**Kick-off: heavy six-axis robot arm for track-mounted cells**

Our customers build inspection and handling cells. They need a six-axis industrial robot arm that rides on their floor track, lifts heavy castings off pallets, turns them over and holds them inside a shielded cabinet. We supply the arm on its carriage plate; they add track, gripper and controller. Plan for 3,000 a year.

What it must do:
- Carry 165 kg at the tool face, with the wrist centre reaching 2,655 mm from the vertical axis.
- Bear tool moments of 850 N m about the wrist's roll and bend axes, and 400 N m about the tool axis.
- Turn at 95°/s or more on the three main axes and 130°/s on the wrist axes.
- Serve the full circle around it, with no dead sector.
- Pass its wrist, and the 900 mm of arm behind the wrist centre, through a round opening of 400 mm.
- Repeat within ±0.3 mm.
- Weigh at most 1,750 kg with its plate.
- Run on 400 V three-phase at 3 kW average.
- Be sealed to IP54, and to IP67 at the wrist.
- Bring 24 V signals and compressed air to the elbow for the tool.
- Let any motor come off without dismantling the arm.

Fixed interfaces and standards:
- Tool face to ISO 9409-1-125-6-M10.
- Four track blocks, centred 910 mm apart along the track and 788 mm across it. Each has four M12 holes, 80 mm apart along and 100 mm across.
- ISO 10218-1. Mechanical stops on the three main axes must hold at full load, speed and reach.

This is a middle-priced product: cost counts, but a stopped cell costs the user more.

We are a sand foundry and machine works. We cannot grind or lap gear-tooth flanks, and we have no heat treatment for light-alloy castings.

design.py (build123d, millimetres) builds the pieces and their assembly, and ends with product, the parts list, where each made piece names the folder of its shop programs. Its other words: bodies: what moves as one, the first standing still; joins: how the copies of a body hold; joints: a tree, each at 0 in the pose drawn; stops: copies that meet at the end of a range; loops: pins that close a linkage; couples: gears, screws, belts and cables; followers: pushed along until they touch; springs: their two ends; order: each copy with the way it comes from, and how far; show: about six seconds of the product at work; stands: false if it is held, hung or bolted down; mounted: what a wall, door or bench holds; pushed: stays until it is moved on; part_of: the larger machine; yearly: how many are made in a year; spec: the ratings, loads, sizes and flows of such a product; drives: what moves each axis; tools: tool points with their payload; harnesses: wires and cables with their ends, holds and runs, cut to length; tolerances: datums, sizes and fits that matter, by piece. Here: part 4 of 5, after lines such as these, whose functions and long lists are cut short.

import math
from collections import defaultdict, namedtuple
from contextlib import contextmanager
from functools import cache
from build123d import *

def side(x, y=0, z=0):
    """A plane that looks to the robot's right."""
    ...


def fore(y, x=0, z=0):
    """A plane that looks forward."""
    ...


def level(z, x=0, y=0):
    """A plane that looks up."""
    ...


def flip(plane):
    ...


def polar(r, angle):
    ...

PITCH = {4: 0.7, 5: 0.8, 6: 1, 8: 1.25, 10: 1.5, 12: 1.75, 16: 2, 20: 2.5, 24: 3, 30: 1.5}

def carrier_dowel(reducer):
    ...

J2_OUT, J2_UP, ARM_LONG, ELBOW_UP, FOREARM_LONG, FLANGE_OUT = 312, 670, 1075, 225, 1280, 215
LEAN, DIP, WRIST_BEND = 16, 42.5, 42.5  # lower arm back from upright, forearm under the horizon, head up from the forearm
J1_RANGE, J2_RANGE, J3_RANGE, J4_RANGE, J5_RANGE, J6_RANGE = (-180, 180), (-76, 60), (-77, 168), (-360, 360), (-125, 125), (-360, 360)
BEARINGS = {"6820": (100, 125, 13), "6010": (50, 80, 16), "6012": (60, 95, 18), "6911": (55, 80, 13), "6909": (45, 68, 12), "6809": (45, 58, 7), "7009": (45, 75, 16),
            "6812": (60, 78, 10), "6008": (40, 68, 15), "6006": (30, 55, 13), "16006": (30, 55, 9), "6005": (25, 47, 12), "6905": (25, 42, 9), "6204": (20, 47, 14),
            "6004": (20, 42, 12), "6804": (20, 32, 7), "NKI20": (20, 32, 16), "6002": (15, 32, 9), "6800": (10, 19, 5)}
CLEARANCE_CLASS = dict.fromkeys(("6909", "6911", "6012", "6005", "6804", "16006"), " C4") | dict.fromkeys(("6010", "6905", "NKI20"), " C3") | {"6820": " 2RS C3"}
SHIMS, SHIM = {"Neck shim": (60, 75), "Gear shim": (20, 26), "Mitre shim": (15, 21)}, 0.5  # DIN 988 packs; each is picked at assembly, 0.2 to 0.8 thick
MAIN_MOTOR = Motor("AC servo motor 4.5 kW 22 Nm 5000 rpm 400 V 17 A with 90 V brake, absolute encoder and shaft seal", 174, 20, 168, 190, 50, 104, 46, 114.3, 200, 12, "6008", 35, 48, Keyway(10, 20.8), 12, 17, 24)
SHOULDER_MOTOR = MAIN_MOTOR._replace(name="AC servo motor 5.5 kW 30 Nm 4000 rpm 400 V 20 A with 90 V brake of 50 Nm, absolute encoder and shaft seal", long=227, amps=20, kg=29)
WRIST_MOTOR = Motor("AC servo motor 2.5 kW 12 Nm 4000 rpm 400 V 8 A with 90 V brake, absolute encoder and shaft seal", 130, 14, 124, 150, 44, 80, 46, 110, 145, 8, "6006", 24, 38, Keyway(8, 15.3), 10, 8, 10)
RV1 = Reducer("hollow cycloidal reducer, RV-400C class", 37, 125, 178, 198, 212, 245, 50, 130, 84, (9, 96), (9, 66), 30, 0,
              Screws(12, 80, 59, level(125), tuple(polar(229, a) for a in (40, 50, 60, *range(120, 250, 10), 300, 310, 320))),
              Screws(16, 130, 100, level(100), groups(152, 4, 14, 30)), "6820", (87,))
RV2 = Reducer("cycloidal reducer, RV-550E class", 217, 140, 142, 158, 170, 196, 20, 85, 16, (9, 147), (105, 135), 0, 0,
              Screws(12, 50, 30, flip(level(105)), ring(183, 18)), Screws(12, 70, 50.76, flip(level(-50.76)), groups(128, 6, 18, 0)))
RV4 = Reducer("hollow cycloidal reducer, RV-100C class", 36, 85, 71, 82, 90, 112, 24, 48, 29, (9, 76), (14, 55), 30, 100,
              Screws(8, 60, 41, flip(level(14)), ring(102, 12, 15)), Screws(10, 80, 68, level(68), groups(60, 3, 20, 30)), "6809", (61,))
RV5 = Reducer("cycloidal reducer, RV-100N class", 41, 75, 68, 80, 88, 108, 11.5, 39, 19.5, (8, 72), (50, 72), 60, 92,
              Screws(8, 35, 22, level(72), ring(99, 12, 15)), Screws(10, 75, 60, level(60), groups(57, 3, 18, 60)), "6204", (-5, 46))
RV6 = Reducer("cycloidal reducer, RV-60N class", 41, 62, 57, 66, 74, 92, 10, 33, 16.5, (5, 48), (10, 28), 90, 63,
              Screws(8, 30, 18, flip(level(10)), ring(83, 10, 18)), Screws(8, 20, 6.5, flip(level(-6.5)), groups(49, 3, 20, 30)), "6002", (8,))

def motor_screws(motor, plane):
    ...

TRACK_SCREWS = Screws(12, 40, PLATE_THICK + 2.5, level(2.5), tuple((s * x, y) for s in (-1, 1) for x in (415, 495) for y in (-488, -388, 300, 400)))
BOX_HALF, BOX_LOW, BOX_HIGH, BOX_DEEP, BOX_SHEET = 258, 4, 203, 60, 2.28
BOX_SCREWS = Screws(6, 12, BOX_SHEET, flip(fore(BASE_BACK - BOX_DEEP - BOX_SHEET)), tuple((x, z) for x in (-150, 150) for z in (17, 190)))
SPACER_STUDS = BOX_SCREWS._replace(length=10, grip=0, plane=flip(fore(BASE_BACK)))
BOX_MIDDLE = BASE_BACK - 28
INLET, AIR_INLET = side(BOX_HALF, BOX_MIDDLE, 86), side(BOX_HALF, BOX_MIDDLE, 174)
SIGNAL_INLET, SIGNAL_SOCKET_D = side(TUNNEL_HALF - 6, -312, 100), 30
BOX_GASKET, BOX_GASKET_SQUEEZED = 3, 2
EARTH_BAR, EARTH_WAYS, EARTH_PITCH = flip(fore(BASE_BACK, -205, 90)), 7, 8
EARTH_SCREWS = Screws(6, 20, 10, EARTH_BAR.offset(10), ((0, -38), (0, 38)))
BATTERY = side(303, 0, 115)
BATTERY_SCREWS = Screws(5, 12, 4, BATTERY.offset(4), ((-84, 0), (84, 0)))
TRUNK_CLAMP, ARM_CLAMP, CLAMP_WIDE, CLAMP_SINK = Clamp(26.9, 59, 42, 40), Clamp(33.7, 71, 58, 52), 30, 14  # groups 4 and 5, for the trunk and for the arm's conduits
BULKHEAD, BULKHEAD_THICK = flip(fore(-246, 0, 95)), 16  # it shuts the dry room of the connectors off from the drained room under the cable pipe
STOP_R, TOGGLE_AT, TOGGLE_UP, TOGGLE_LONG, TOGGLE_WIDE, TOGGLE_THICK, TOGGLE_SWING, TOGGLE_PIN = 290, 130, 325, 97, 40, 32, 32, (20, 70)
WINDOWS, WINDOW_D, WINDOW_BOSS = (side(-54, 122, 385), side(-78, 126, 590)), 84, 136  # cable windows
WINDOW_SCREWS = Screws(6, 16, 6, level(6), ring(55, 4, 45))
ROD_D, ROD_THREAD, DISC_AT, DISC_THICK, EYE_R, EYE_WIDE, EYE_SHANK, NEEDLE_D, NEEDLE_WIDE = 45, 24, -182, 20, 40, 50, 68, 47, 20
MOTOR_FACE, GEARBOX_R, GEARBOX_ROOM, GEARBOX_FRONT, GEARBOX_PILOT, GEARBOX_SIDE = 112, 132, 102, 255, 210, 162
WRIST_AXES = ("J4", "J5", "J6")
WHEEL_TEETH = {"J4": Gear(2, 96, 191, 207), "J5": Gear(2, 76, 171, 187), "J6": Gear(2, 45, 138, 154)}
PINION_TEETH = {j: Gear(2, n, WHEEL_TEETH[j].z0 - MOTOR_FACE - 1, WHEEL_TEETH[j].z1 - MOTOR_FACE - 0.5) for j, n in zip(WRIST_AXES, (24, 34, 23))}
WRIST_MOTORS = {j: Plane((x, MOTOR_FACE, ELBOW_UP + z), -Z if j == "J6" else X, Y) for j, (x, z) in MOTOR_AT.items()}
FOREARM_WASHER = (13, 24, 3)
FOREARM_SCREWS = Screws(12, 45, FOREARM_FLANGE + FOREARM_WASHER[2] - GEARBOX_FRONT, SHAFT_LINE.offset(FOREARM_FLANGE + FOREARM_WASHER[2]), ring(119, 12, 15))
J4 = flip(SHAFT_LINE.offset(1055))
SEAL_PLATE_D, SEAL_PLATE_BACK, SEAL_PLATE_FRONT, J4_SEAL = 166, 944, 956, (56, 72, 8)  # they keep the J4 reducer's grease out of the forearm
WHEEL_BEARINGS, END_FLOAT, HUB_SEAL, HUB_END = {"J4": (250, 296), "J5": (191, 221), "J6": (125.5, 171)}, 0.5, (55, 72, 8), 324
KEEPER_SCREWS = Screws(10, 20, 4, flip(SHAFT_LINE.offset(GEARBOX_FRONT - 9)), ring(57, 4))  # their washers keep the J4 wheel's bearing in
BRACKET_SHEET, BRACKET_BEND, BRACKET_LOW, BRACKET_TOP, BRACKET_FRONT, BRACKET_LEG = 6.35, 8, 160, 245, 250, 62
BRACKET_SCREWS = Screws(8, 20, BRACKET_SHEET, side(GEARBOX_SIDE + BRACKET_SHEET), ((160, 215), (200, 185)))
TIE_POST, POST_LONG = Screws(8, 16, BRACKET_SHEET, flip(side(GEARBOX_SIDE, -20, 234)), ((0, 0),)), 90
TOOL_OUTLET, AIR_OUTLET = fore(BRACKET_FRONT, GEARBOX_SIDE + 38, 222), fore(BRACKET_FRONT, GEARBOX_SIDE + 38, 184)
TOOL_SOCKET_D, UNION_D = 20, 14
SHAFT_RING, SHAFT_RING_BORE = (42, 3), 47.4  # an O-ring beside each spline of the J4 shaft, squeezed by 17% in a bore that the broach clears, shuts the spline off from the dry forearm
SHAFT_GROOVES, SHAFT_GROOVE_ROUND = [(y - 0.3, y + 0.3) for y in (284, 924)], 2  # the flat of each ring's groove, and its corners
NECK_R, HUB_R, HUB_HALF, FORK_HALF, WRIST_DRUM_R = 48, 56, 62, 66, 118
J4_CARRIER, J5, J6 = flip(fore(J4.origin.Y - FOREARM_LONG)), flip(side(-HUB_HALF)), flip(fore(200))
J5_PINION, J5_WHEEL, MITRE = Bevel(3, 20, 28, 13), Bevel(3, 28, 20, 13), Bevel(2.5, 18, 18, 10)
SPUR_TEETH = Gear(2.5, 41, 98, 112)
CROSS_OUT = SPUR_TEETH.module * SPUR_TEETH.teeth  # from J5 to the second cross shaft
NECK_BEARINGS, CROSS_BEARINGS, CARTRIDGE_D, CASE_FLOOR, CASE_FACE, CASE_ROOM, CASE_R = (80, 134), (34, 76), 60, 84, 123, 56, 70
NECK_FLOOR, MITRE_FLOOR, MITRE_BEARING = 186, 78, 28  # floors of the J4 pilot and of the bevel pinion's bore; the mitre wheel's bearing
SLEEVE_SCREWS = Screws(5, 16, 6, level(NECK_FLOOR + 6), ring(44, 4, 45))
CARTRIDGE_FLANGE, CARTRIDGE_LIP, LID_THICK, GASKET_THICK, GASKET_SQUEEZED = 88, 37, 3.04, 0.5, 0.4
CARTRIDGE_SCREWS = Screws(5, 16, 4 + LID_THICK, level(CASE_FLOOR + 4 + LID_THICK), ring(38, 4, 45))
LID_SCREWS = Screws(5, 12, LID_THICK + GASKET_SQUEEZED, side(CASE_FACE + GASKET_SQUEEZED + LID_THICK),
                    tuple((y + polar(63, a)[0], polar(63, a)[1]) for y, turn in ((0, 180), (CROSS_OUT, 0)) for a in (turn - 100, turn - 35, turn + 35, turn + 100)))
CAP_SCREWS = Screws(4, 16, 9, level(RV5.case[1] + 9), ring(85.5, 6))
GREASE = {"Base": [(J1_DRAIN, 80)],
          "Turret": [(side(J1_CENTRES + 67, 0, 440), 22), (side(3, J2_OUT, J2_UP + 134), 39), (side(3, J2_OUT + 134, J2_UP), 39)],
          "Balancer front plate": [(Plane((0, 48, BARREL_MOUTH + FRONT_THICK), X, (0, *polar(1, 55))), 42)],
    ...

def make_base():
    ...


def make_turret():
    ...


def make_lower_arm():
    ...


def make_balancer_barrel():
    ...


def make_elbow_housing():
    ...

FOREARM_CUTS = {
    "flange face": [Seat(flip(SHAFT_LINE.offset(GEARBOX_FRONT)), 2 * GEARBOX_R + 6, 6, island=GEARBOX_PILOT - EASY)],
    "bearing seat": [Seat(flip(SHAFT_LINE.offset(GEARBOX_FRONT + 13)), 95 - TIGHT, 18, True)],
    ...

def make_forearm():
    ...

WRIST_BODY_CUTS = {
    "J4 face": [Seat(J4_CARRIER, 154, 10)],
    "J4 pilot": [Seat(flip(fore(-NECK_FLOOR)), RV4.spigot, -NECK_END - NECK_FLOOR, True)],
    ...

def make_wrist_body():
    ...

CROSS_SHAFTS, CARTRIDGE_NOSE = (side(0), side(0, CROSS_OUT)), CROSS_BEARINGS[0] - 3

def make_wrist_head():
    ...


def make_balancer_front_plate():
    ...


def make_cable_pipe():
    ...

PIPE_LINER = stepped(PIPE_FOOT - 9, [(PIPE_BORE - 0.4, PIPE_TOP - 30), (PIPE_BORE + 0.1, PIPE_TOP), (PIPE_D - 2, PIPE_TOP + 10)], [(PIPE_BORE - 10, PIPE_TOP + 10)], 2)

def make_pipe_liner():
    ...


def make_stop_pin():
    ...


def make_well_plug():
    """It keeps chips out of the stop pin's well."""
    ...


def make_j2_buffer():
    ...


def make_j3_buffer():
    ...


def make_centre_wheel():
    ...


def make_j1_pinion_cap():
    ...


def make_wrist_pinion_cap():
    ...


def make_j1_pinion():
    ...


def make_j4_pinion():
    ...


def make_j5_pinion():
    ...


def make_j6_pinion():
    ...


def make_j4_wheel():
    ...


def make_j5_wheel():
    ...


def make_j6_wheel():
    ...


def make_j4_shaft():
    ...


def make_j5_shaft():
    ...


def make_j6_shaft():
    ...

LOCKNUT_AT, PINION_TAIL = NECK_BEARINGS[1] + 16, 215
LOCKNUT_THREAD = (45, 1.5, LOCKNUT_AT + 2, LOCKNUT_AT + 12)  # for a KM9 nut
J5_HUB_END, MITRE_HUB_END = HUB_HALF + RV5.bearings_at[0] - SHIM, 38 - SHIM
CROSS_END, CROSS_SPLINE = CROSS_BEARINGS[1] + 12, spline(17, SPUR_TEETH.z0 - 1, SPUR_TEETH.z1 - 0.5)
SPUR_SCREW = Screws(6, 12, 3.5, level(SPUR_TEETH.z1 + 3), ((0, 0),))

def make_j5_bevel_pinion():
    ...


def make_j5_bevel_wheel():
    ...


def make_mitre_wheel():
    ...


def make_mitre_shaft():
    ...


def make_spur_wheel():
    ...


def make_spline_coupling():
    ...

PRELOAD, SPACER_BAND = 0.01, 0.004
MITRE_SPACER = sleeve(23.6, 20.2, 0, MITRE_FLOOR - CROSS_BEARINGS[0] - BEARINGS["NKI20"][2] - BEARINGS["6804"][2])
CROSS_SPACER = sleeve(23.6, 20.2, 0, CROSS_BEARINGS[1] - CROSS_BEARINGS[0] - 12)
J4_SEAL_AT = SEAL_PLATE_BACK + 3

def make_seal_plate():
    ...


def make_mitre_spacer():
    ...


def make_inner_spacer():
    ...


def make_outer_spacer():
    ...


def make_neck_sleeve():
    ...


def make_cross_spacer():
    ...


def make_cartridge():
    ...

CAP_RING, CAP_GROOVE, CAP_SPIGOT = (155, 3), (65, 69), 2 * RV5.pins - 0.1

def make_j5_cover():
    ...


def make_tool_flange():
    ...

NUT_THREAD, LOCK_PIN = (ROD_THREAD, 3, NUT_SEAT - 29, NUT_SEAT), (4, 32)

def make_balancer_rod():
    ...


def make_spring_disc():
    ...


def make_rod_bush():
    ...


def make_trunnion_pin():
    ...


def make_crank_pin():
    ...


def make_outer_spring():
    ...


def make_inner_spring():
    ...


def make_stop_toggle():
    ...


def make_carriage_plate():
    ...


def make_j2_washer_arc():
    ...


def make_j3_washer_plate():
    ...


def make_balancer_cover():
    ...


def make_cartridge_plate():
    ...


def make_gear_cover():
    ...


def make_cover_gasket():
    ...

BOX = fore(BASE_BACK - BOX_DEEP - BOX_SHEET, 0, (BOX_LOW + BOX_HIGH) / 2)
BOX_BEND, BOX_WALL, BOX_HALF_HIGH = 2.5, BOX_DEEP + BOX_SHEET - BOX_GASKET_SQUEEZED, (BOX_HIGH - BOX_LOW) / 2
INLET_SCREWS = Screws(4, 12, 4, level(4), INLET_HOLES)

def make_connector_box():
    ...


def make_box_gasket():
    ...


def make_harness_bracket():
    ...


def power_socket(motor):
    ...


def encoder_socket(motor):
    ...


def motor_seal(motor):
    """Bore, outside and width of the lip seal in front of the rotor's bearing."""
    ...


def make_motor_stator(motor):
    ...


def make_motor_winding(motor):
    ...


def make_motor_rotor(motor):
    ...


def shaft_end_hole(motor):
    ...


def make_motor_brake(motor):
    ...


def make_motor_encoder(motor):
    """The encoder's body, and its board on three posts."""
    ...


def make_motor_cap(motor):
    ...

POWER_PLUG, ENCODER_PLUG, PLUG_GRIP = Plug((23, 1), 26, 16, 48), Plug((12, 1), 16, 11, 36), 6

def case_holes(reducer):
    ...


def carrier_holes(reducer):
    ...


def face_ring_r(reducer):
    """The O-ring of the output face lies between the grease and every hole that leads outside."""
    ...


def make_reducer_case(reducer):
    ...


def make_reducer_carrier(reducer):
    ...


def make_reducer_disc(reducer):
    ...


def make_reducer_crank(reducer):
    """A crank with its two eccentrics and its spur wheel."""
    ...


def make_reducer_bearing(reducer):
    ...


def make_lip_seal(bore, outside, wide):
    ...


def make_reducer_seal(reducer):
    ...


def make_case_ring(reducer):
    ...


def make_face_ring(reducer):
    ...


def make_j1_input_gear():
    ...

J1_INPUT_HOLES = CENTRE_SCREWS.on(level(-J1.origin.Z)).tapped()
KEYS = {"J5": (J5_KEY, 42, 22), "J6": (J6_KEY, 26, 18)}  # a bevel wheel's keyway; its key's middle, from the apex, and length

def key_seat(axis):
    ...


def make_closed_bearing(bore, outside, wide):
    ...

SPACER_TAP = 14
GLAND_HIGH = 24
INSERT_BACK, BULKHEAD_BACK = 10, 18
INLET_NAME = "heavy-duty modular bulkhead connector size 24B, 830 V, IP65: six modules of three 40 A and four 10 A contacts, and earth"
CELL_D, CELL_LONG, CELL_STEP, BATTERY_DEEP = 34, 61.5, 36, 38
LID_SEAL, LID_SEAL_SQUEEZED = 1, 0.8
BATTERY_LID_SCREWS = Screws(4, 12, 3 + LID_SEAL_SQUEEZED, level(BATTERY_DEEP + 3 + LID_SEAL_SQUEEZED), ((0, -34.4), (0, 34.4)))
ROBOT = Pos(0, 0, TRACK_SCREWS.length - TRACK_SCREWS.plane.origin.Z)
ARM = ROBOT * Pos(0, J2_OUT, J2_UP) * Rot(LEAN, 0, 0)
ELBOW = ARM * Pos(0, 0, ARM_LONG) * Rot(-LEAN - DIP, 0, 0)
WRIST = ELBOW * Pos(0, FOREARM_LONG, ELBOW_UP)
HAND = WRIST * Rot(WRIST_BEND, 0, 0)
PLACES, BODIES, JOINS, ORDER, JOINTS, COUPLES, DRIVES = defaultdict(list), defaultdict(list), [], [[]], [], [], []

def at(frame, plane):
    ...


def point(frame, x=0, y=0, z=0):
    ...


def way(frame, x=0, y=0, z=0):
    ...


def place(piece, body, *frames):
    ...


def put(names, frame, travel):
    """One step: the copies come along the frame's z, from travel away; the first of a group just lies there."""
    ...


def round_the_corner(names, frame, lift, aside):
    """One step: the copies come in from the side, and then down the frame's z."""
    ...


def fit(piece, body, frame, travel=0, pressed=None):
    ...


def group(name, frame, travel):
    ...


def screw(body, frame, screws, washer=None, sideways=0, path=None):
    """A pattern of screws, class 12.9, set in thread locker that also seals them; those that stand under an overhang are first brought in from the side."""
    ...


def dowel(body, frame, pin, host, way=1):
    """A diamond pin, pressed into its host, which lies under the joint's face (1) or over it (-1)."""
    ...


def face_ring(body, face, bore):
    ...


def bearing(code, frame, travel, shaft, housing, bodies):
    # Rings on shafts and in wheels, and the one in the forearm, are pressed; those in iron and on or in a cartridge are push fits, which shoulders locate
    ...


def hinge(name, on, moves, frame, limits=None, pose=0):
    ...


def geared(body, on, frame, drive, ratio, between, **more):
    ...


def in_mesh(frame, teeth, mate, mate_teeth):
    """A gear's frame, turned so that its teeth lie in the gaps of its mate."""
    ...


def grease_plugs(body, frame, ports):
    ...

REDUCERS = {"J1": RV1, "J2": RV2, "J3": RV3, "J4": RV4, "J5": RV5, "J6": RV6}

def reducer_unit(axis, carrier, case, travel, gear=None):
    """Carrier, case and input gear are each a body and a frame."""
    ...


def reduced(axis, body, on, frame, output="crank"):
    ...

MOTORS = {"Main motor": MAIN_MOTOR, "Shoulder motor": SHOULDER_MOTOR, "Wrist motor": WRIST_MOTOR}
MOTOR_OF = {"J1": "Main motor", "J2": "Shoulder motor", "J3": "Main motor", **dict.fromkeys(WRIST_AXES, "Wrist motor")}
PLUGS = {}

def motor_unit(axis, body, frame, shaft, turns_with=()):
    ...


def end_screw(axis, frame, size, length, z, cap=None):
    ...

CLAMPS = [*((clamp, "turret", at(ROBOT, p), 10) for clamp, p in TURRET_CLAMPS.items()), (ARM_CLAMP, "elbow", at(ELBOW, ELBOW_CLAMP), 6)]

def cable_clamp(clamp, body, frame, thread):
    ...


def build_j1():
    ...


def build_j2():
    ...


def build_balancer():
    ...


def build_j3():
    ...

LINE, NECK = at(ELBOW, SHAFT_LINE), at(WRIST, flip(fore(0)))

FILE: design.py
def build_forearm():
    face_ring("elbow", LINE * Pos(0, 0, GEARBOX_FRONT), GEARBOX_PILOT)
    with group("forearm", LINE, 140):
        fit("Forearm", "elbow", ELBOW)
        with group("seal plate", LINE, 70):
            JOINS.append([fit("Seal plate", "elbow", LINE), "Forearm-1", "glue"])  # the retaining compound also seals it
            fit("J4 input seal", "elbow", LINE * Pos(0, 0, J4_SEAL_AT), 20, "Seal plate-1")
        fit("Forearm seal", "elbow", at(ELBOW, FOREARM_CUTS["seal seat"][0].plane), 40, "Forearm-1")
        dowel("elbow", at(ELBOW, J4), RV4.case_screws.dowel(), "Forearm-1")
        rear, front = ({axis: LINE * Pos(0, 0, seats[k]) for axis, seats in WHEEL_BEARINGS.items()} for k in (0, 1))
        bearing("6911", front["J4"], -70, "J4 wheel-1", "Forearm-1", ("J4 shaft", "elbow"))
        bearing("6012", rear["J4"], -30, "J4 wheel-1", "Forearm-1", ("J4 shaft", "elbow"))
        screw("elbow", ELBOW, KEEPER_SCREWS, "Washer M10 heavy")
        # The J5 and J6 wheels get their bearings by the inner rings. Each group then drops into the next, which is warmed to 90 C, so that no force crosses the balls
        with group("wrist wheels", LINE, -100):
            fit("J4 wheel", "J4 shaft", LINE)
            with group("J5 wheel", LINE, -50):
                fit("J5 wheel", "J5 shaft", LINE)
                bearing("6911", rear["J5"], 50, "J5 wheel-1", "J4 wheel-1", ("J5 shaft", "J4 shaft"))
                bearing("6909", front["J5"], 20, "J5 wheel-1", "J4 wheel-1", ("J5 shaft", "J4 shaft"))
                with group("J6 wheel", LINE, -20):
                    fit("J6 wheel", "J6 shaft", LINE)
                    bearing("6005", front["J6"], 20, "J6 wheel-1", "J5 wheel-1", ("J6 shaft", "J5 shaft", "J6 shaft with J5"))
                    bearing("6905", rear["J6"], -20, "J6 wheel-1", "Elbow housing-1", ("J6 shaft", "elbow"))
        grease_plugs("elbow", ELBOW, GREASE["Forearm"])
    screw("elbow", ELBOW, FOREARM_SCREWS, "Forearm washer", sideways=120)
    with group("J4 shaft", LINE, 980):
        fit("J4 shaft", "J4 shaft", LINE)
        for groove, travel in zip(SHAFT_GROOVES, (-60, 60)):
            fit("O ring {}x{}".format(*SHAFT_RING), "J4 shaft", LINE * Pos(0, 0, sum(groove) / 2), travel)
    for axis in WRIST_AXES[1:]:
        fit(f"{axis} shaft", f"{axis} shaft", LINE, 980)


def mitre_shaft(body, frame, codes, spacer, housing, outer, travel=0):
    """A mitre gear's shaft with the shim that sets its cone, and its two bearings."""
    first, wide = CROSS_BEARINGS[0], BEARINGS[codes[0]][2]
    shaft = fit("Mitre shaft", body, frame, travel)
    fit("Gear shim", body, frame * Pos(0, 0, first - SHIM), 90)
    bearing(codes[0], frame * Pos(0, 0, first), 90, shaft, housing, (body, outer))
    fit(spacer, body, frame * Pos(0, 0, first + wide), 80)
    bearing(codes[1], frame * Pos(0, 0, first + wide + {"Cross spacer": CROSS_SPACER, "Mitre spacer": MITRE_SPACER}[spacer].outer[-1][1]), 50, shaft, housing, (body, outer))
    return shaft


def build_wrist():
    wheel = in_mesh(at(WRIST, flip(side(0))), J5_WHEEL.teeth, NECK, J5_PINION.teeth)
    first = in_mesh(at(HAND, CROSS_SHAFTS[0]), MITRE.teeth, NECK, MITRE.teeth)
    second = in_mesh(at(HAND, CROSS_SHAFTS[1]), SPUR_TEETH.teeth, first, SPUR_TEETH.teeth)
    mitre = in_mesh(at(HAND, fore(CROSS_OUT)), MITRE.teeth, second, MITRE.teeth)
    j4, j5, j6, lid = at(WRIST, J4_CARRIER), at(HAND, J5), at(HAND, J6), at(HAND, side(CASE_FACE))
    with group("wrist", LINE, 260):  # it goes on without its head, so that its gears can be turned through the open J5 bore until each spline enters
        fit("Wrist body", "wrist", WRIST)
        with group("bevel pinion", NECK, 230):
            fit("J5 bevel pinion", "J5 shaft", NECK)
            fit("Neck shim", "wrist", NECK * Pos(0, 0, NECK_BEARINGS[0] - SHIM), 150)  # it sets the pinion's cone
            bearing("7009", NECK * Pos(0, 0, NECK_BEARINGS[0]), 150, "J5 bevel pinion-1", "Wrist body-1", ("J5 shaft", "wrist"))
            fit("Inner spacer", "J5 shaft", NECK, 130)
            fit("Outer spacer", "wrist", NECK, 130)
            bearing("7009", NECK * Pos(0, 0, NECK_BEARINGS[1]), 100, "J5 bevel pinion-1", "Wrist body-1", ("J5 shaft", "wrist"))
            fit("Neck shim", "wrist", NECK * Pos(0, 0, LOCKNUT_AT), 90)  # picked so that the sleeve nips the outer rings as its flange seats
            fit("Locknut", "J5 shaft", NECK * Pos(0, 0, LOCKNUT_AT), 80)
            with group("J6 mitre", NECK, -130):
                fit("Spline coupling", "J6 shaft", NECK, 50, mitre_shaft("J6 shaft", NECK, ("NKI20", "6804"), "Mitre spacer", "J5 bevel pinion-1", "J5 shaft"))
        fit("Neck sleeve", "wrist", NECK, 90)
        screw("wrist", NECK, SLEEVE_SCREWS)
        dowel("wrist", j4, carrier_dowel(RV4), "Wrist body-1")
        reducer_unit("J4", ("wrist", j4), ("elbow", j4), 30, ("J4 shaft", j4))
        screw("wrist", j4, RV4.carrier_screws)
        bearing("6812", at(WRIST, WRIST_BODY_CUTS["trunnion bearing seat"][0].plane), 30, "Cartridge-1", "Wrist body-1", ("head", "wrist"))
        fit("Trunnion seal", "wrist", at(WRIST, flip(side(HUB_HALF))), -20, "Wrist body-1")
        grease_plugs("wrist", WRIST, GREASE["Wrist body"])
    screw("elbow", j4, RV4.case_screws)
    put(place("Wrist head", "head", HAND), j6, -220)
    dowel("wrist", at(WRIST, J5), carrier_dowel(RV5), "Wrist body-1")
    for seat, reducer in ((j5, RV5), (j6, RV6)):
        dowel("head", seat, reducer.case_screws.dowel(), "Wrist head-1")
    grease_plugs("head", HAND, GREASE["Wrist head"])
    with group("J5 reducer", j5, 100):
        reducer_unit("J5", ("wrist", at(WRIST, J5)), ("head", j5), 0, ("J5 input", wheel * Pos(0, 0, HUB_HALF)))
        fit("Gear shim", "J5 input", wheel * Pos(0, 0, J5_HUB_END), -40)
        fit("J5 key", "J5 input", at(wheel, key_seat("J5")), 15, "J5 input gear-1")
        fit("J5 bevel wheel", "J5 input", wheel, -40, "J5 input gear-1")
    screw("wrist", at(WRIST, J5), RV5.carrier_screws)
    screw("head", j5, RV5.case_screws)
    with group("J5 cover", j5, 30):
        fit("J5 cover", "head", j5)
        fit("O ring {}x{}".format(*CAP_RING), "head", j5 * Pos(0, 0, sum(CAP_GROOVE) / 2), -20)
        grease_plugs("head", j5, GREASE["J5 cover"])
    screw("head", j5, CAP_SCREWS)
    face_ring("head", at(HAND, side(CASE_FLOOR)), CARTRIDGE_D)
    for body, frame, seat in zip(("first cross shaft", "second cross shaft"), (first, second), CROSS_SHAFTS):
        with group(body, frame, 120):
            mitre_shaft(body, frame, ("6004", "6004"), "Cross spacer", fit("Cartridge", "head", at(HAND, seat)), "head", -100)
        fit("Cartridge plate", "head", at(HAND, seat.offset(CROSS_END)), 50)
        screw("head", at(HAND, seat), CARTRIDGE_SCREWS)
        fit("Spur wheel", body, frame, 50)
        screw(body, frame, SPUR_SCREW, "Washer M6 heavy")
    fit("Cover gasket", "head", lid, 20)
    fit("Gear cover", "head", lid * Pos(0, 0, GASKET_SQUEEZED), 20)
    screw("head", HAND, LID_SCREWS)
    with group("J6 reducer", j6, -80):
        reducer_unit("J6", ("flange", j6), ("head", j6), 0, ("J6 input", at(mitre, flip(level(J6.origin.Y - CROSS_OUT)))))
        fit("Mitre shim", "J6 input", mitre * Pos(0, 0, MITRE_HUB_END), -30)
        fit("J6 key", "J6 input", at(mitre, key_seat("J6")), 15, "J6 input gear-1")
        with group("mitre wheel", mitre, -30):
            fit("Mitre wheel", "J6 input", mitre, 0, "J6 input gear-1")
            bearing("16006", mitre * Pos(0, 0, MITRE_BEARING), 20, "Mitre wheel-1", "Wrist head-1", ("J6 input", "head"))
        grease_plugs("flange", j6, GREASE["J6 reducer carrier"])
    screw("head", j6, RV6.case_screws)
    with group("tool flange", j6, -20):
        dowel("flange", j6, carrier_dowel(RV6), fit("Tool flange", "flange", j6))
    screw("flange", j6, RV6.carrier_screws)
    hinge("J4", "elbow", "wrist", LINE * Pos(0, 0, J4.origin.Y), J4_RANGE)
    hinge("J5", "wrist", "head", at(WRIST, side(0)), J5_RANGE, WRIST_BEND)
    hinge("J6", "head", "flange", at(HAND, fore(FLANGE_OUT)), J6_RANGE)
    reduced("J4", "J4 shaft", "elbow", LINE * Pos(0, 0, GEARBOX_FRONT))
    reduced("J5", "J5 input", "wrist", j5, "end bearing")
    geared("J5 shaft", "wrist", LINE * Pos(0, 0, FOREARM_LONG - NECK_BEARINGS[1]), "J5 input", J5_WHEEL.teeth / J5_PINION.teeth, ["J5 bevel pinion-1", "J5 bevel wheel-1"])
    reduced("J6", "J6 input", "head", mitre * Pos(0, 0, 60))
    geared("second cross shaft", "head", second * Pos(0, 0, FORK_HALF), "J6 input", -1, ["Mitre shaft-3", "Mitre wheel-1"])
    geared("first cross shaft", "head", first * Pos(0, 0, FORK_HALF), "second cross shaft", -1, ["Spur wheel-1", "Spur wheel-2"])
    for body, on, drive in (("J6 shaft with J5", "wrist", "J5"), ("J6 shaft", "J6 shaft with J5", "first cross shaft")):
        geared(body, on, LINE * Pos(0, 0, WHEEL_TEETH["J5"].z0), drive, 1, ["Mitre shaft-1", "Mitre shaft-2"])


def build_wrist_motors():
    for k, (axis, length) in enumerate(zip(WRIST_AXES, (80, 60, 25))):
        frame, pinion, wheel = at(ELBOW, WRIST_MOTORS[axis]), PINION_TEETH[axis], WHEEL_TEETH[axis]
        shaft = in_mesh(frame, pinion.teeth, LINE, wheel.teeth)
        face_ring("elbow", at(ELBOW, flip(WRIST_MOTORS[axis])), WRIST_MOTOR.pilot)
        with group(f"{axis} motor", frame, -130):
            motor_unit(axis, "elbow", frame, shaft, WRIST_AXES[:k])
            fit(f"{axis} pinion", f"{axis} rotor", shaft, 50)
            end_screw(axis, shaft, WRIST_MOTOR.end_screw, length, pinion.z1, "Wrist")
        screw("elbow", frame, motor_screws(WRIST_MOTOR, Plane.XY))
        chain = ["elbow", *(f"{axis} rotor with {other}" for other in WRIST_AXES[:k]), f"{axis} rotor"]
        for on, body, drive in zip(chain, chain[1:], (*("J4", "J6 shaft with J5")[:k], f"{axis} shaft")):
            geared(body, on, frame, drive, -wheel.teeth / pinion.teeth, [f"{axis} pinion-1", f"{axis} wheel-1"])


def build_wiring():
    with group("bracket", at(ELBOW, side(0)), 30):
        fit("Harness bracket", "elbow", at(ELBOW, side(GEARBOX_SIDE)))
        for piece, plane in (("Tool socket", TOOL_OUTLET), ("Air union", AIR_OUTLET)):
            fit(piece, "elbow", at(ELBOW, plane), 30)
            fit(f"{piece} nut", "elbow", at(ELBOW, flip(plane).offset(BRACKET_SHEET)), 25)
        fit("Tie post", "elbow", at(ELBOW, flip(TIE_POST.plane).offset(BRACKET_SHEET)), 20)
        screw("elbow", ELBOW, TIE_POST)
    screw("elbow", ELBOW, BRACKET_SCREWS)
    fit("Signal socket", "base", at(ROBOT, SIGNAL_INLET), 30)
    fit("Earth bar", "base", at(ROBOT, EARTH_BAR), 30)
    put(place("Earth screw", "base", *(at(ROBOT, p) for p in EARTH_SCREWS.planes())), at(ROBOT, EARTH_BAR), 40)
    # The harness is laid here; its split clamps, entry plates and boot then close round it
    for clamp in CLAMPS:
        cable_clamp(*clamp)
    for piece, body, frame in (("Base entry", "base", at(ROBOT, BULKHEAD)), *(("Cable entry", "lower arm", at(ARM, window)) for window in WINDOWS)):
        fit(piece, body, frame, 20)
        screw(body, frame, WINDOW_SCREWS)
    fit("Pipe boot", "base", ROBOT * Pos(0, 0, PIPE_LINER.outer[-1][1]), 12, "Pipe liner-1")
    battery = at(ROBOT, BATTERY)
    fit("Battery case", "base", battery, 30)
    screw("base", ROBOT, BATTERY_SCREWS)
    for axis, plugs in PLUGS.items():
        for piece, (body, _, frame) in zip(("Power plug", "Encoder plug"), plugs):
            if (axis, piece) == ("J6", "Power plug"):
                round_the_corner(place(piece, body, frame), frame, PLUG_GRIP + 2, polar(160, 15))
            else:
                fit(piece, body, frame, PLUG_GRIP + 2)
    put(place("Box spacer", "base", *(at(ROBOT, p) for p in SPACER_STUDS.planes())), at(ROBOT, BOX), -20)
    fit("Box gasket", "base", at(ROBOT, BOX.offset(BOX_DEEP + BOX_SHEET - BOX_GASKET)), -80)
    with group("connector box", at(ROBOT, BOX), -80):
        box = fit("Connector box", "base", at(ROBOT, BOX))
        for k, (x, y) in enumerate(((1, 1), (-1, 1), (-1, -1), (1, -1))):
            bead = place("Corner seal", "base", at(ROBOT, BOX) * Pos(x * (BOX_HALF - BOX_SHEET), y * (BOX_HALF_HIGH - BOX_SHEET)) * Rot(0, 0, 90 * k))
            ORDER[-1].append({"put": bead, "in_place": "poured"})
            JOINS.append([*bead, box, "glue"])
        put(place("Inlet housing", "base", at(ROBOT, INLET)) + place("Inlet insert", "base", at(ROBOT, INLET)), at(ROBOT, INLET), 30)
        screw("base", at(ROBOT, INLET), INLET_SCREWS)
        put(place("Inlet nut", "base", *(at(ROBOT, flip(p)) for p in INLET_SCREWS.on(INLET).planes(INLET_SCREWS.grip + BOX_SHEET))), at(ROBOT, INLET), -20)
        fit("Air union", "base", at(ROBOT, AIR_INLET), 30)
        fit("Air union nut", "base", at(ROBOT, flip(AIR_INLET).offset(BOX_SHEET)), 25)
    screw("base", ROBOT, BOX_SCREWS)
    put(place("Cell", "base", *(at(battery, fore(-CELL_LONG / 2, (k - 1.5) * CELL_STEP, BATTERY_DEEP + LID_SEAL_SQUEEZED - CELL_D / 2 - 0.4)) for k in range(4))), battery, 50)
    fit("Battery seal", "base", battery, 20)
    fit("Battery lid", "base", battery, 20)
    screw("base", battery, BATTERY_LID_SCREWS)


for stage in (build_j1, build_j2, build_balancer, build_j3, build_wrist, build_wrist_motors, build_wiring):
    stage()


# ================================================================ the harness
# The cabinet stands apart; its stop circuit cuts the amplifier and the brake supply on two channels. Through the power inlet, on one module for each motor, come:
#   400 V three-phase from the six-axis amplifier: 20 A rms to J2 on 6 mm2, 17 A to J1 and J3 on 4 mm2, 8 A to J4-J6 on 2.5 mm2, and up to three times that for a second;
#     bundled, these PTFE wires bear 22, 17 and 13 A. Each motor's earth, and the inlet's, has a terminal on the earth bar of the base
#   90 V DC from the brake outputs: 0.4 A to each brake, in the motor's power plug
# Through the signal socket, where each screen has a contact that the cabinet earths, come:
#   5 V DC and serial data from the encoder inputs: 0.3 A to each encoder on screened twisted pairs; a third pair carries the 6 V of the four cells from two splices;
#     the four long cables to the elbow have a supply pair of 0.5 mm2, so that their encoders keep 4.75 V
#   24 V DC, 2 A, and three inputs and outputs to the tool socket, screened too
# Air at 6 bar runs to the union beside the tool socket
# Through J1 the wires twist in a loose, closed sleeve, over the 0.5 m from the base's floor to the clamp above the turret; a boot shuts the pipe's mouth round it
POWER_PINS, POWER_EARTH = (("U", 1, "brown"), ("V", 2, "black"), ("W", 6, "grey"), ("brake +", 4, "red"), ("brake -", 5, "blue")), 3  # M23 insert 5+PE: its third contact leads, and bonds the shell
PHASE_MM2 = {"J1": 4, "J2": 6, "J3": 4, **dict.fromkeys(WRIST_AXES, 2.5)}
ENCODER_PINS = (("+5V", "red", 0.3), ("0V", "black", 0.3), ("data +", "green", 0.02), ("data -", "yellow", 0.02), ("screen", "bare", 0))
ENCODER_CABLES = dict.fromkeys(("J1", "J2"), ("3x2x0.25", 4.8, 0.25)) | dict.fromkeys(("J3", *WRIST_AXES), ("2x2x0.25+2x0.5", 5.1, 0.5))  # pairs, diameter, mm2 of the supply
CELL_PINS = (("battery +", "pink", 0.002), ("battery -", "grey", 0.002))
TOOL_PINS = (("+24V", "brown 0.5 mm2", 2), ("0V", "blue 0.5 mm2", 2), *((f"io {k + 1}", colour, 0.2) for k, colour in enumerate(("white", "green", "yellow", "grey", "pink", "red"))), ("screen", "bare", 0))
CONDUIT = "conduit 25"  # corrugated, over the loops that cross J2 and J3
MODULE_PINS, EARTH_PIN, TOOL_PIN = 7, 43, 31  # contacts of one module; the inlet's earth; the tool's first contact in the signal socket


def hold(copy, frame, **along):
    return {"by": copy, "after": copy, "at": point(frame), "along": way(frame, **along)}


def breakout(frame, spot, along):
    return {"at": point(frame, *spot), "along": way(frame, *along)}


def run(start, free, end, *leads, cover="sleeve"):
    """A covered run; each lead is a frame and the points in it that the fitter leads the run through."""
    return {"via": [start, free, *(point(frame, *p) for frame, *spots in leads for p in spots), end], "cover": cover}


def bare(*words):
    return run(*words)["via"]


def panel_end(copy, frame, back, by, **more):
    return {"on": copy, "by": by, "at": point(frame, z=-back), "out": way(frame, z=-1), **more}

def harness():
    ends = {"inlet": panel_end("Inlet housing-1", at(ROBOT, INLET), INSERT_BACK, f"heavy-duty {EARTH_PIN}", drawn="Inlet insert-1", amps=40, fitted_in_place=True),
            "signal": panel_end("Base-1", at(ROBOT, SIGNAL_INLET), BULKHEAD_BACK, "push-pull 40", drawn="Signal socket-1", fitted_in_place=True),
            "earth": {"on": "Earth bar-1", "by": "ferrule", "at": point(at(ROBOT, EARTH_BAR), 6, 0, EARTH_SCREWS.grip / 2), "out": [1, 0, 0], "row": [0, 0, 1], "pitch": EARTH_PITCH},
            "battery": panel_end("Battery case-1", at(ROBOT, BATTERY), 0, "JST XH 2", row=[0, 1, 0]),
            "jackets": {"by": "strip", **breakout(ROBOT, (90, -312, 100), (1, 0, 0))},
            **{net: {"by": "splice", **breakout(ROBOT, (150, y, 40), (0, 0, 1))} for (net, *_), y in zip(CELL_PINS, (-305, -325))},
            "air in": panel_end("Air union-2", at(ROBOT, AIR_INLET), BULKHEAD_BACK, "fitting"),
            "air out": panel_end("Air union-1", at(ELBOW, AIR_OUTLET), BULKHEAD_BACK, "fitting"),
            "tool": panel_end("Harness bracket-1", at(ELBOW, TOOL_OUTLET), BULKHEAD_BACK, "M17 9", drawn="Tool socket-1", fitted_in_place=True)}
    wires = [["PE", f"inlet.{EARTH_PIN}", f"earth.{EARTH_WAYS}", "6 mm2 PTFE flex 600 V green-yellow", 0],
             *([net, f"battery.{k + 1}", f"{net}.1", f"AWG22 PTFE {colour}", 6 * amps] for k, (net, colour, amps) in enumerate(CELL_PINS))]
    cables = [{"kind": "4x2x0.25 screened robot cable", "d": 5.5, "from": "signal", "to": "tool", "cores": [[f"tool {net}", str(TOOL_PIN + k), str(k + 1), *rest] for k, (net, *rest) in enumerate(TOOL_PINS)]},
              {"kind": "PU hose 8x5", "d": 8, "from": "air in", "to": "air out"}]
    for n, (axis, sockets) in enumerate(PLUGS.items()):
        for (_, unit, frame), kind, plug, by in zip(sockets, ("Power", "Encoder"), (POWER_PLUG, ENCODER_PLUG), ("M23 6", "M12 8")):
            ends[f"{axis} {kind.lower()}"] = {"on": unit, "drawn": f"{kind} plug-{n + 1}", "by": by, "at": point(frame, plug.reach, 0, plug.high), "out": way(frame, x=1), "keyed": "by its length and its label"}
        ends[f"{axis} power"]["mm2"] = 6
        phase = f"{PHASE_MM2[axis]} mm2 PTFE flex 600 V"
        for k, (net, contact, colour) in enumerate(POWER_PINS):
            wire, load = ("AWG20 PTFE flex 600 V", 0.4) if "brake" in net else (phase, MOTORS[MOTOR_OF[axis]].amps)
            wires.append([f"{axis} {net}", f"inlet.{MODULE_PINS * n + k + 1}", f"{axis} power.{contact}", f"{wire} {colour}", load])
        wires.append(["PE", f"earth.{n + 1}", f"{axis} power.{POWER_EARTH}", f"{phase} green-yellow", 0])
        cores = [(f"{axis} {net}", f"signal.{len(ENCODER_PINS) * n + k + 1}", *rest) for k, (net, *rest) in enumerate(ENCODER_PINS)] + [(net, f"{net}.1", *rest) for net, *rest in CELL_PINS]
        wires += [[net, source, f"jackets.{len(cores) * n + k + 1}", f"0.25 mm2 PTFE {colour}", amps] for k, (net, source, colour, amps) in enumerate(cores)]
        pairs, d, supply = ENCODER_CABLES[axis]
        cables.append({"kind": f"{pairs} screened robot cable", "d": d, "from": "jackets", "to": f"{axis} encoder",
                       "cores": [[net, str(len(cores) * n + k + 1), str(k + 1), colour + f" {supply} mm2" * net.endswith("V"), amps] for k, (net, _, colour, amps) in enumerate(cores)]})
    holds = {name: hold(copy, frame * Pos(0, 0, clamp.high / 2), y=1)
             for name, copy, (clamp, _, frame, _) in zip(("riser", "shoulder", "elbow"), ("Trunk clamp-1", "Arm clamp-1", "Arm clamp-2"), CLAMPS)}
    holds["base"] = hold("Base entry-1", at(ROBOT, BULKHEAD.offset(GLAND_HIGH / 2)), z=1)
    holds |= {name: hold(f"Cable entry-{k + 1}", at(ARM, WINDOWS[k].offset(GLAND_HIGH / 2)), z=1) for k, name in enumerate(("arm in", "arm out"))}
    holds |= {"box": breakout(ROBOT, (130, BOX_MIDDLE, 84), (1, 0, 0)), "turret": breakout(ROBOT, (92, 270, 505), (0, 1, 0)), "J1 and J2": breakout(ROBOT, (235, 255, 505), (0, 1, 0)),
              "J3 to J6": {"tie": "Tie post-1", **breakout(ELBOW, (235, -20, 218), (0, 1, 0))}}
    runs = [
        run("inlet", 125, "box"),
        bare("air in", 160, "box", (ROBOT, (200, BOX_MIDDLE, 160), (175, BOX_MIDDLE, 110))),
        run("earth", 270, "base", (ROBOT, (-120, -373, 90), (-30, -340, 92))),
        run("box", 225, "base", (ROBOT, (38, -360, 90))),
        bare("jackets", 130, "base", (ROBOT, (30, -310, 100))),
        bare("signal", 95, "jackets"),
        *(bare(net, 100, "jackets") for net, *_ in CELL_PINS),
        run("battery", 460, "base", (ROBOT, (230, 0, 115), (90, -90, 80))),
        run("base", 870, "riser", (ROBOT, (0, -150, 70), (0, -60, 62), (0, -5, 115), (0, 0, 200), (0, 0, 410), (22, 12, 520), (48, 33, 600))),
        run("riser", 490, "turret", (ROBOT, (60, 38, 700), (76, 68, 738), (86, 115, 744), (90, 165, 718), (92, 188, 640), (92, 208, 530))),
        run("turret", 93, "shoulder"),
        run("turret", 235, "J1 and J2", (ROBOT, (122, 320, 505), (165, 335, 505), (215, 310, 505))),
        run("J1 and J2", 230, "J1 power", (ROBOT, (215, 150, 540))),
        bare("J1 and J2", 385, "J1 encoder", (ROBOT, (262, 150, 540), (288, 110, 660), (280, 80, 728))),
        run("J1 and J2", 165, "J2 power", (ROBOT, (218, 196, 540))),
        bare("J1 and J2", 190, "J2 encoder", (ROBOT, (255, 205, 520), (262, 205, 565))),
        run("shoulder", 1140, "arm in", (ROBOT, (105, 500, 540), (120, 590, 690), (130, 550, 880), (120, 440, 1010), (60, 345, 1070)), cover=CONDUIT),
        run("arm in", 435, "arm out", (ARM, (-160, 122, 405), (-205, 124, 490), (-165, 126, 572))),
        run("arm out", 1250, "elbow", (ARM, (60, 150, 585), (190, 250, 630), (250, 330, 770), (235, 310, 900)), (ELBOW, (200, 180, 20)), cover=CONDUIT),
        run("elbow", 175, "J3 to J6", (ELBOW, (205, 35, 180))),
        bare("elbow", 290, "tool", (ELBOW, (185, 60, 165), (195, 110, 218))),
        bare("elbow", 250, "air out", (ELBOW, (200, 72, 150), (200, 115, 184))),
        run("J3 to J6", 255, "J3 power", (ELBOW, (270, -70, 195), (300, -45, 145), (280, -5, 118))),
        bare("J3 to J6", 265, "J3 encoder", (ELBOW, (240, -95, 190), (238, -115, 135), (233, -85, 82))),
        run("J3 to J6", 185, "J4 power", (ELBOW, (225, -95, 203), (200, -105, 165))),
        bare("J3 to J6", 260, "J4 encoder", (ELBOW, (228, -120, 208), (195, -160, 182), (162, -140, 156))),
        run("J3 to J6", 185, "J5 power", (ELBOW, (225, -95, 227), (200, -105, 265))),
        bare("J3 to J6", 260, "J5 encoder", (ELBOW, (228, -120, 222), (195, -160, 248), (162, -140, 274))),
        run("J3 to J6", 305, "J6 power", (ELBOW, (200, -80, 213), (93, -85, 208), (35, -78, 196))),
        bare("J3 to J6", 275, "J6 encoder", (ELBOW, (200, -66, 220), (93, -66, 222)))]
    return {"name": "Arm", "after": "Earth screw-2", "ends": ends, "holds": holds, "runs": runs, "wires": wires, "cables": cables}


# ================================================================ the list of pieces
def thread(male, d, pitch, plane, z0, z1):
    return {"male": male, "d": d, "pitch": pitch, "from": point(plane.location, z=z0), "to": point(plane.location, z=z1)}


def taps(holes):
    return [thread(False, h.tap, PITCH[h.tap], h.plane, 0, -h.tap_depth) for h in holes if h.tap]


def bought(name, grams, material="steel", finish="steel", threads=()):
    return {"bought": name, "grams": round(grams, 1 if grams < 10 else None), "material": material, "finish": finish, **({"threads": list(threads)} if threads else {})}


WHITE, DARK, GEAR_STEEL = "white paint", "blackened steel", "case-hardening steel 16MnCr5"
MADE = {
    ("cast iron", WHITE): ("Balancer barrel", "Balancer front plate"),
    ("ductile iron", WHITE): ("Base", "Turret", "Lower arm", "Elbow housing", "Wrist body", "Wrist head"),
    ("aluminium A356", WHITE): ("Forearm",),
    ("aluminium 6061-T6", WHITE): ("J5 cover",),
    ("mild steel S235", WHITE): ("Balancer cover", "Gear cover", "Connector box", "Harness bracket", "J2 buffer", "J3 buffer"),
    ("aluminium 6061-T6", "aluminium"): ("Seal plate",),
    ("mild steel S235", "steel"): ("Cartridge plate",),
    ("steel C45", WHITE): ("Stop pin", "Stop toggle"),
    ("acetal (POM)", "black plastic"): ("Pipe liner",),
    ("foam", "black rubber"): ("Box gasket",),
    ("foam", "white rubber"): ("Well plug",),
    ("mild steel S235", "black paint"): ("Carriage plate",),
    (GEAR_STEEL, "steel"): ("J5 bevel wheel", "Mitre wheel"),
    ("alloy steel 42CrMo4", "steel"): ("Centre wheel", "J1 pinion", "J4 pinion", "J5 pinion", "J6 pinion", "J4 wheel", "J5 wheel", "J6 wheel", "J5 bevel pinion", "Mitre shaft", "Spur wheel",
                                       "J4 shaft", "J5 shaft", "J6 shaft", "Spline coupling", "J1 pinion cap", "Wrist pinion cap"),
    ("alloy steel 42CrMo4", "chrome"): ("Balancer rod",),
    ("alloy steel 42CrMo4", DARK): ("Trunnion pin", "Crank pin"),
    ("steel C45", "steel"): ("Cable pipe", "Inner spacer", "Outer spacer", "Neck sleeve", "Cross spacer", "Mitre spacer", "Cartridge", "Spring disc"),
    ("steel C45", DARK): ("Tool flange", "J2 washer arc", "J3 washer plate"),
    ("spring steel", DARK): ("Outer spring", "Inner spring"),
    ("phosphor bronze", "bronze"): ("Rod bush",),
    ("rubber NBR", "black rubber"): ("Cover gasket",)}
PIECES = {name: {"folder": name.lower().replace(" ", "_"), "material": material, "finish": finish} for (material, finish), names in MADE.items() for name in names}
PIECES["Balancer rod"]["threads"] = [thread(True, *NUT_THREAD[:2], Plane.XY, *NUT_THREAD[2:])]

for kind, m in MOTORS.items():
    for part, share, *rest in (("stator", 250, "steel", "black paint"), ("winding", 282, "copper", "copper"), ("rotor", 220, "steel", "steel", taps([shaft_end_hole(m)])),
                               ("brake", 205, "steel", "black paint", [thread(True, *POWER_PLUG.thread, power_socket(m), -PLUG_GRIP, 0)]), ("bearing", 10), ("encoder", 10, "aluminium", "green plastic"),
                               ("cap", 13, "PBT-GF30", "#b3141c plastic", [thread(True, *ENCODER_PLUG.thread, encoder_socket(m), -PLUG_GRIP, 0)]), ("seal", 0.4, "rubber FKM", "black rubber")):
        PIECES[f"{kind} {part}"] = bought(m.name, share * m.kg, *rest)
REDUCER_GRAMS = {"J1": (32000, 38000, 8200, 1400, 2800, 160, 11, 2700), "J2": (18500, 26000, 5600, 1950, 1900, 105, 9, 550), "J3": (10400, 22700, 4350, 1520, 1390, 70, 7, 470),
                 "J4": (6700, 5200, 1090, 160, 450, 30, 5, 380), "J5": (4300, 4350, 1010, 145, 420, 27, 5, 325), "J6": (2520, 2790, 550, 80, 220, 22, 4, 145)}
for axis, r in REDUCERS.items():
    parts = (("reducer case", "steel", DARK, taps(case_holes(r))), ("reducer carrier", "steel", DARK, taps(carrier_holes(r))), ("cycloid disc",), ("crank",), ("main bearing",),
             ("lip seal", "rubber FKM", "black rubber"), ("O ring", "rubber NBR", "black rubber"), ("input gear", "steel", "steel", taps(J1_INPUT_HOLES) * (r is RV1)))
    for (part, *rest), grams in zip(parts, REDUCER_GRAMS[axis]):
        PIECES[f"{axis} {part}"] = bought(f"{r.name}, ratio {r.ratio}", grams, *rest)


def ring_grams(bore, outside, wide):
    return 0.0043 * (outside ** 2 - bore ** 2) * wide


for name in PLACES:
    first, second, *_ = name.split() + [""]
    if first == "Screw":
        PIECES[name] = {"bought": f"ISO4762 {second}", "finish": "zinc steel"}
    elif name == "Dowel 16x40":
        PIECES[name] = {"bought": f"ISO2338 {second}"}
    elif name in SHIMS:
        PIECES[name] = bought("shim rings DIN 988, {}x{}".format(*SHIMS[name]), 1.3 * ring_grams(*SHIMS[name], SHIM))
    elif first == "O":
        PIECES[name] = {"bought": f"ORING {name.split()[2]}"}
    elif name.endswith("face ring"):
        PIECES[name] = bought(PIECES[f"{first} crank"]["bought"], 0.025 * face_ring_r(REDUCERS[first]), "rubber NBR", "black rubber")
    elif name.endswith("input bearing"):
        PIECES[name] = bought(PIECES[f"{first} crank"]["bought"], ring_grams(*BEARINGS[REDUCERS[first].input_bearing]))
    elif second == "6004":
        PIECES[name] = {"bought": f"BEARING {second}"}
    elif first == "Bearing":
        kind = {"7009": "flush-ground 25 degree angular contact ball", "NKI20": "needle roller"}.get(second, "deep groove ball")
        PIECES[name] = bought("{} bearing {}, {}x{}x{}".format(kind, second + CLEARANCE_CLASS.get(second, ""), *BEARINGS[second]),
                              ring_grams(*BEARINGS[second]) * {"inner": 0.32, "balls": 0.15, "outer": 0.5 if second == "6005" else 0.68}[name.split()[2]])
PIECES |= {
    "J5 end bearing": bought(PIECES["J5 crank"]["bought"], ring_grams(*BEARINGS["6800"])),
    "Track screw": {"bought": f"ISO4762 M{TRACK_SCREWS.size}x{TRACK_SCREWS.length}", "finish": "zinc steel", "hosted": True},
    "Track washer": {"bought": "ISO7089 M12"},
    "Foot washer": {"bought": "ISO7089 M20"},
    "Earth screw": {"bought": f"ISO4762 M{EARTH_SCREWS.size}x{EARTH_SCREWS.length}", "finish": "zinc steel"},
    "Inlet nut": {"bought": f"ISO10511 M{INLET_SCREWS.size}"},
    "Washer M10 heavy": bought("washer DIN 6340 for M10, 10.5x28x4", 16),
    "Forearm washer": bought("hardened washer EN 14399-6 for M12, {}x{}x{}".format(*FOREARM_WASHER), 7),
    "Washer M6 heavy": bought("washer DIN 6340 for M6, 6.4x17x3", 5),
    "Grease plug": {"bought": "ISO4026 M10x10"},
    "Rod nut": {"bought": f"ISO10511 M{ROD_THREAD}"},
    "Locknut": bought("self-locking bearing nut KM9, M45x1.5", 115, threads=[thread(False, *LOCKNUT_THREAD[:2], Plane.XY, 0, 10)]),
    "Needle bearing": bought("sealed drawn cup needle bearing HK4020, 40x47x20", 48),
    "Pipe seal": bought("rotary lip seal 90x110x12 NBR", 30, "rubber NBR", "black rubber"),
    "Forearm seal": bought("rotary lip seal {}x{}x{} FKM".format(*HUB_SEAL), 15, "rubber FKM", "black rubber"),
    "J4 input seal": bought("rotary lip seal {}x{}x{} FKM".format(*J4_SEAL), 14, "rubber FKM", "black rubber"),
    "Trunnion seal": bought("rotary lip seal 60x78x7 FKM", 14, "rubber FKM", "black rubber"),
    "Toggle pin": {"bought": "ISO2338 {}x{}".format(*TOGGLE_PIN)},
    "Diamond pin": bought("diamond locating pin, head 16x20, shank 12 r6, hardened and ground", 35),
    "Dowel 8x20": bought("diamond locating pin, head 8x10, shank 8 p6, hardened and ground", 5.9),
    "Dowel 6x16": bought("diamond locating pin, head 6x8, shank 6 p6, hardened and ground", 2.7),
    "Toggle washer": bought("shim ring DIN 988, 20x28x1", 2.3),
    "Lock pin": bought("spring pin ISO 8752 {}x{}".format(*LOCK_PIN), 2),
    **{f"{axis} key": bought(f"parallel key DIN 6885 A {key.wide}x{key.wide}x{long}", 0.0075 * key.wide ** 2 * long) for axis, (key, _, long) in KEYS.items()},
    "Earth bar": bought("earth terminal bar, seven screw terminals to 10 mm2", 80, "brass", "brass"),
    "Signal socket": bought("screened push-pull panel socket, 40 contacts 2 A, IP68, M30x1.5 body", 95, "brass", "nickel", [thread(True, SIGNAL_SOCKET_D, 1.5, Plane.XY, 0, -BULKHEAD_BACK)]),
    "Corner seal": bought("bead of silicone sealant", 2, "silicone", "white rubber"),
    "Box spacer": bought("hexagon spacer M6x60, male and female", 40, "steel", "zinc steel", [thread(True, 6, 1, Plane.XY, 0, -SPACER_STUDS.length), thread(False, 6, 1, Plane.XY, BOX_DEEP, BOX_DEEP - SPACER_TAP)]),
    "Tie post": bought("hexagon spacer M8x90, female", 98, "steel", "zinc steel", [thread(False, 8, PITCH[8], Plane.XY, 0, SPACER_TAP)]),
    "Trunk clamp": bought(f"split cable clamp DIN 3015 group 4, {TRUNK_CLAMP.d} mm", 38, "PP", "black plastic"),
    "Arm clamp": bought(f"split cable clamp DIN 3015 group 5, {ARM_CLAMP.d} mm", 30, "PP", "black plastic"),
    **{name: bought(f"split cable entry plate with gasket and strain relief, {clamp.d} mm, IP54", 125, "PA6", "light grey plastic") for name, clamp in (("Cable entry", ARM_CLAMP), ("Base entry", TRUNK_CLAMP))},
    "Pipe boot": bought("split cone grommet for a 68 mm hole and a 27 mm cable", 40, "rubber NBR", "black rubber"),
    "Power plug": bought("angled M23 power plug, 6 contacts (5+PE) 30 A 630 V, to 6 mm2", 95, "zinc", "black paint", [thread(False, *POWER_PLUG.thread, Plane.XY, -PLUG_GRIP, 0)]),
    "Encoder plug": bought("angled M12 plug, 8 contacts, screened", 30, "zinc", "black paint", [thread(False, *ENCODER_PLUG.thread, Plane.XY, -PLUG_GRIP, 0)]),
    "Inlet housing": bought(INLET_NAME, 150, "aluminium", "grey paint"),
    "Inlet insert": bought(INLET_NAME, 190, "PC", "light grey plastic"),
    "Tool socket": bought("panel socket M17, 9 contacts 3 A, M20x1.5 body", 45, "brass", "nickel", [thread(True, TOOL_SOCKET_D, 1.5, Plane.XY, 0, -BULKHEAD_BACK)]),
    "Tool socket nut": bought("thin nut M20x1.5", 7, "brass", "nickel", [thread(False, TOOL_SOCKET_D, 1.5, Plane.XY, 0, 4)]),
    "Air union": bought("push-in bulkhead union for 8 mm hose, M14x1", 26, "brass", "nickel", [thread(True, UNION_D, 1, Plane.XY, 0, -BULKHEAD_BACK)]),
    "Air union nut": bought("thin nut M14x1", 5, "brass", "nickel", [thread(False, UNION_D, 1, Plane.XY, 0, 4)]),
    "Battery case": bought("sealed battery case for four D cells in series, with spring contacts, a 0.5 A resettable fuse and a potted JST XH socket", 150, "ABS", "black plastic", taps(BATTERY_LID_SCREWS.tapped())),
    "Battery lid": bought("lid of the battery case", 37, "ABS", "black plastic"),
    "Battery seal": bought("gasket of the battery case", 3, "rubber EPDM", "black rubber"),
    "Cell": bought("alkaline D cell LR20 1.5 V", 140)}


def held_length(spacer):
    """One end face is the datum, and the other is held to it."""
    (outside, z0), (bore, _), (_, z1) = spacer.outer[0], spacer.inner[0], spacer.outer[-1]
    r = round((outside + bore) / 2, 1)
    return {"datums": [[r, 0, z0]], "features": [{"at": [r, 0, z1], "place": SPACER_BAND}]}


def copies(name, piece):
    return [frame * piece for frame in PLACES[name]]


if __name__ == "__main__":
    assembly = Compound(children=[
        *copies("Carriage plate", make_carriage_plate()),  # Carriage plate
        *copies("Base", make_base()),  # Base
        *copies("Cable pipe", make_cable_pipe()),  # Cable pipe
        *copies("Centre wheel", make_centre_wheel()),  # Centre wheel
        *copies("Turret", make_turret()),  # Turret
        *copies("J1 pinion", make_j1_pinion()),  # J1 pinion
        *copies("J1 pinion cap", make_j1_pinion_cap()),  # J1 pinion cap
        *copies("Pipe liner", make_pipe_liner()),  # Pipe liner
        *copies("Stop pin", make_stop_pin()),  # Stop pin
        *copies("Well plug", make_well_plug()),  # Well plug
        *copies("Stop toggle", make_stop_toggle()),  # Stop toggle
        *copies("J2 buffer", make_j2_buffer()),  # J2 buffer
        *copies("J3 buffer", make_j3_buffer()),  # J3 buffer
        *copies("Lower arm", make_lower_arm()),  # Lower arm
        *copies("J2 washer arc", make_j2_washer_arc()),  # J2 washer arc
        *copies("Balancer barrel", make_balancer_barrel()),  # Balancer barrel
        *copies("Balancer front plate", make_balancer_front_plate()),  # Balancer front plate
        *copies("Rod bush", make_rod_bush()),  # Rod bush
        *copies("Inner spring", make_inner_spring()),  # Inner spring
        *copies("Outer spring", make_outer_spring()),  # Outer spring
        *copies("Balancer rod", make_balancer_rod()),  # Balancer rod
        *copies("Spring disc", make_spring_disc()),  # Spring disc
        *copies("Balancer cover", make_balancer_cover()),  # Balancer cover
        *copies("Trunnion pin", make_trunnion_pin()),  # Trunnion pin
        *copies("Crank pin", make_crank_pin()),  # Crank pin
        *copies("Elbow housing", make_elbow_housing()),  # Elbow housing
        *copies("Forearm", make_forearm()),  # Forearm
        *copies("Seal plate", make_seal_plate()),  # Seal plate
        *copies("J4 wheel", make_j4_wheel()),  # J4 wheel
        *copies("J5 wheel", make_j5_wheel()),  # J5 wheel
        *copies("J6 wheel", make_j6_wheel()),  # J6 wheel
        *copies("J4 shaft", make_j4_shaft()),  # J4 shaft
        *copies("J5 shaft", make_j5_shaft()),  # J5 shaft
        *copies("J6 shaft", make_j6_shaft()),  # J6 shaft
        *copies("J3 washer plate", make_j3_washer_plate()),  # J3 washer plate
        *copies("Wrist body", make_wrist_body()),  # Wrist body
        *copies("J5 bevel pinion", make_j5_bevel_pinion()),  # J5 bevel pinion
        *copies("Inner spacer", make_inner_spacer()),  # Inner spacer
        *copies("Outer spacer", make_outer_spacer()),  # Outer spacer
        *copies("Mitre shaft", make_mitre_shaft()),  # Mitre shaft
        *copies("Cross spacer", make_cross_spacer()),  # Cross spacer
        *copies("Mitre spacer", make_mitre_spacer()),  # Mitre spacer
        *copies("Spline coupling", make_spline_coupling()),  # Spline coupling
        *copies("Neck sleeve", make_neck_sleeve()),  # Neck sleeve
        *copies("Wrist head", make_wrist_head()),  # Wrist head
        *copies("J5 bevel wheel", make_j5_bevel_wheel()),  # J5 bevel wheel
        *copies("J5 cover", make_j5_cover()),  # J5 cover
        *copies("Cartridge", make_cartridge()),  # Cartridge
        *copies("Cartridge plate", make_cartridge_plate()),  # Cartridge plate
        *copies("Spur wheel", make_spur_wheel()),  # Spur wheel
        *copies("Cover gasket", make_cover_gasket()),  # Cover gasket
        *copies("Gear cover", make_gear_cover()),  # Gear cover
        *copies("Mitre wheel", make_mitre_wheel()),  # Mitre wheel
        *copies("Tool flange", make_tool_flange()),  # Tool flange
        *copies("J4 pinion", make_j4_pinion()),  # J4 pinion
        *copies("Wrist pinion cap", make_wrist_pinion_cap()),  # Wrist pinion cap
        *copies("J5 pinion", make_j5_pinion()),  # J5 pinion
        *copies("J6 pinion", make_j6_pinion()),  # J6 pinion
        *copies("Harness bracket", make_harness_bracket()),  # Harness bracket
        *copies("Connector box", make_connector_box()),  # Connector box
        *copies("Box gasket", make_box_gasket()),  # Box gasket
        *copies("Main motor stator", make_motor_stator(MAIN_MOTOR)),  # Main motor stator
        *copies("Main motor rotor", make_motor_rotor(MAIN_MOTOR)),  # Main motor rotor
        *copies("Main motor winding", make_motor_winding(MAIN_MOTOR)),  # Main motor winding
        *copies("Main motor brake", make_motor_brake(MAIN_MOTOR)),  # Main motor brake
        *copies("Main motor encoder", make_motor_encoder(MAIN_MOTOR)),  # Main motor encoder
        *copies("Main motor cap", make_motor_cap(MAIN_MOTOR)),  # Main motor cap
        *copies("Main motor bearing", make_closed_bearing(*BEARINGS[MAIN_MOTOR.bearing])),  # Main motor bearing
        *copies("Main motor seal", make_lip_seal(*motor_seal(MAIN_MOTOR))),  # Main motor seal
        *copies("Shoulder motor stator", make_motor_stator(SHOULDER_MOTOR)),  # Shoulder motor stator
        *copies("Shoulder motor rotor", make_motor_rotor(SHOULDER_MOTOR)),  # Shoulder motor rotor
        *copies("Shoulder motor winding", make_motor_winding(SHOULDER_MOTOR)),  # Shoulder motor winding
        *copies("Shoulder motor brake", make_motor_brake(SHOULDER_MOTOR)),  # Shoulder motor brake
        *copies("Shoulder motor encoder", make_motor_encoder(SHOULDER_MOTOR)),  # Shoulder motor encoder
        *copies("Shoulder motor cap", make_motor_cap(SHOULDER_MOTOR)),  # Shoulder motor cap
        *copies("Shoulder motor bearing", make_closed_bearing(*BEARINGS[SHOULDER_MOTOR.bearing])),  # Shoulder motor bearing
        *copies("Shoulder motor seal", make_lip_seal(*motor_seal(SHOULDER_MOTOR))),  # Shoulder motor seal
        *copies("Wrist motor stator", make_motor_stator(WRIST_MOTOR)),  # Wrist motor stator
        *copies("Wrist motor rotor", make_motor_rotor(WRIST_MOTOR)),  # Wrist motor rotor
        *copies("Wrist motor winding", make_motor_winding(WRIST_MOTOR)),  # Wrist motor winding
        *copies("Wrist motor brake", make_motor_brake(WRIST_MOTOR)),  # Wrist motor brake
        *copies("Wrist motor encoder", make_motor_encoder(WRIST_MOTOR)),  # Wrist motor encoder
        *copies("Wrist motor cap", make_motor_cap(WRIST_MOTOR)),  # Wrist motor cap
        *copies("Wrist motor bearing", make_closed_bearing(*BEARINGS[WRIST_MOTOR.bearing])),  # Wrist motor bearing
        *copies("Wrist motor seal", make_lip_seal(*motor_seal(WRIST_MOTOR))),  # Wrist motor seal
        *copies("J1 reducer case", make_reducer_case(RV1)),  # J1 reducer case
        *copies("J1 reducer carrier", make_reducer_carrier(RV1)),  # J1 reducer carrier
        *copies("J1 cycloid disc", make_reducer_disc(RV1)),  # J1 cycloid disc
        *copies("J1 crank", make_reducer_crank(RV1)),  # J1 crank
        *copies("J1 main bearing", make_reducer_bearing(RV1)),  # J1 main bearing
        *copies("J1 lip seal", make_reducer_seal(RV1)),  # J1 lip seal
        *copies("J1 O ring", make_case_ring(RV1)),  # J1 O ring
        *copies("J1 face ring", make_face_ring(RV1)),  # J1 face ring
        *copies("J1 input gear", make_j1_input_gear()),  # J1 input gear
        *copies("J1 input bearing", make_closed_bearing(*BEARINGS[RV1.input_bearing])),  # J1 input bearing
        *copies("J2 reducer case", make_reducer_case(RV2)),  # J2 reducer case
        *copies("J2 reducer carrier", make_reducer_carrier(RV2)),  # J2 reducer carrier
        *copies("J2 cycloid disc", make_reducer_disc(RV2)),  # J2 cycloid disc
        *copies("J2 crank", make_reducer_crank(RV2)),  # J2 crank
        *copies("J2 main bearing", make_reducer_bearing(RV2)),  # J2 main bearing
        *copies("J2 lip seal", make_reducer_seal(RV2)),  # J2 lip seal
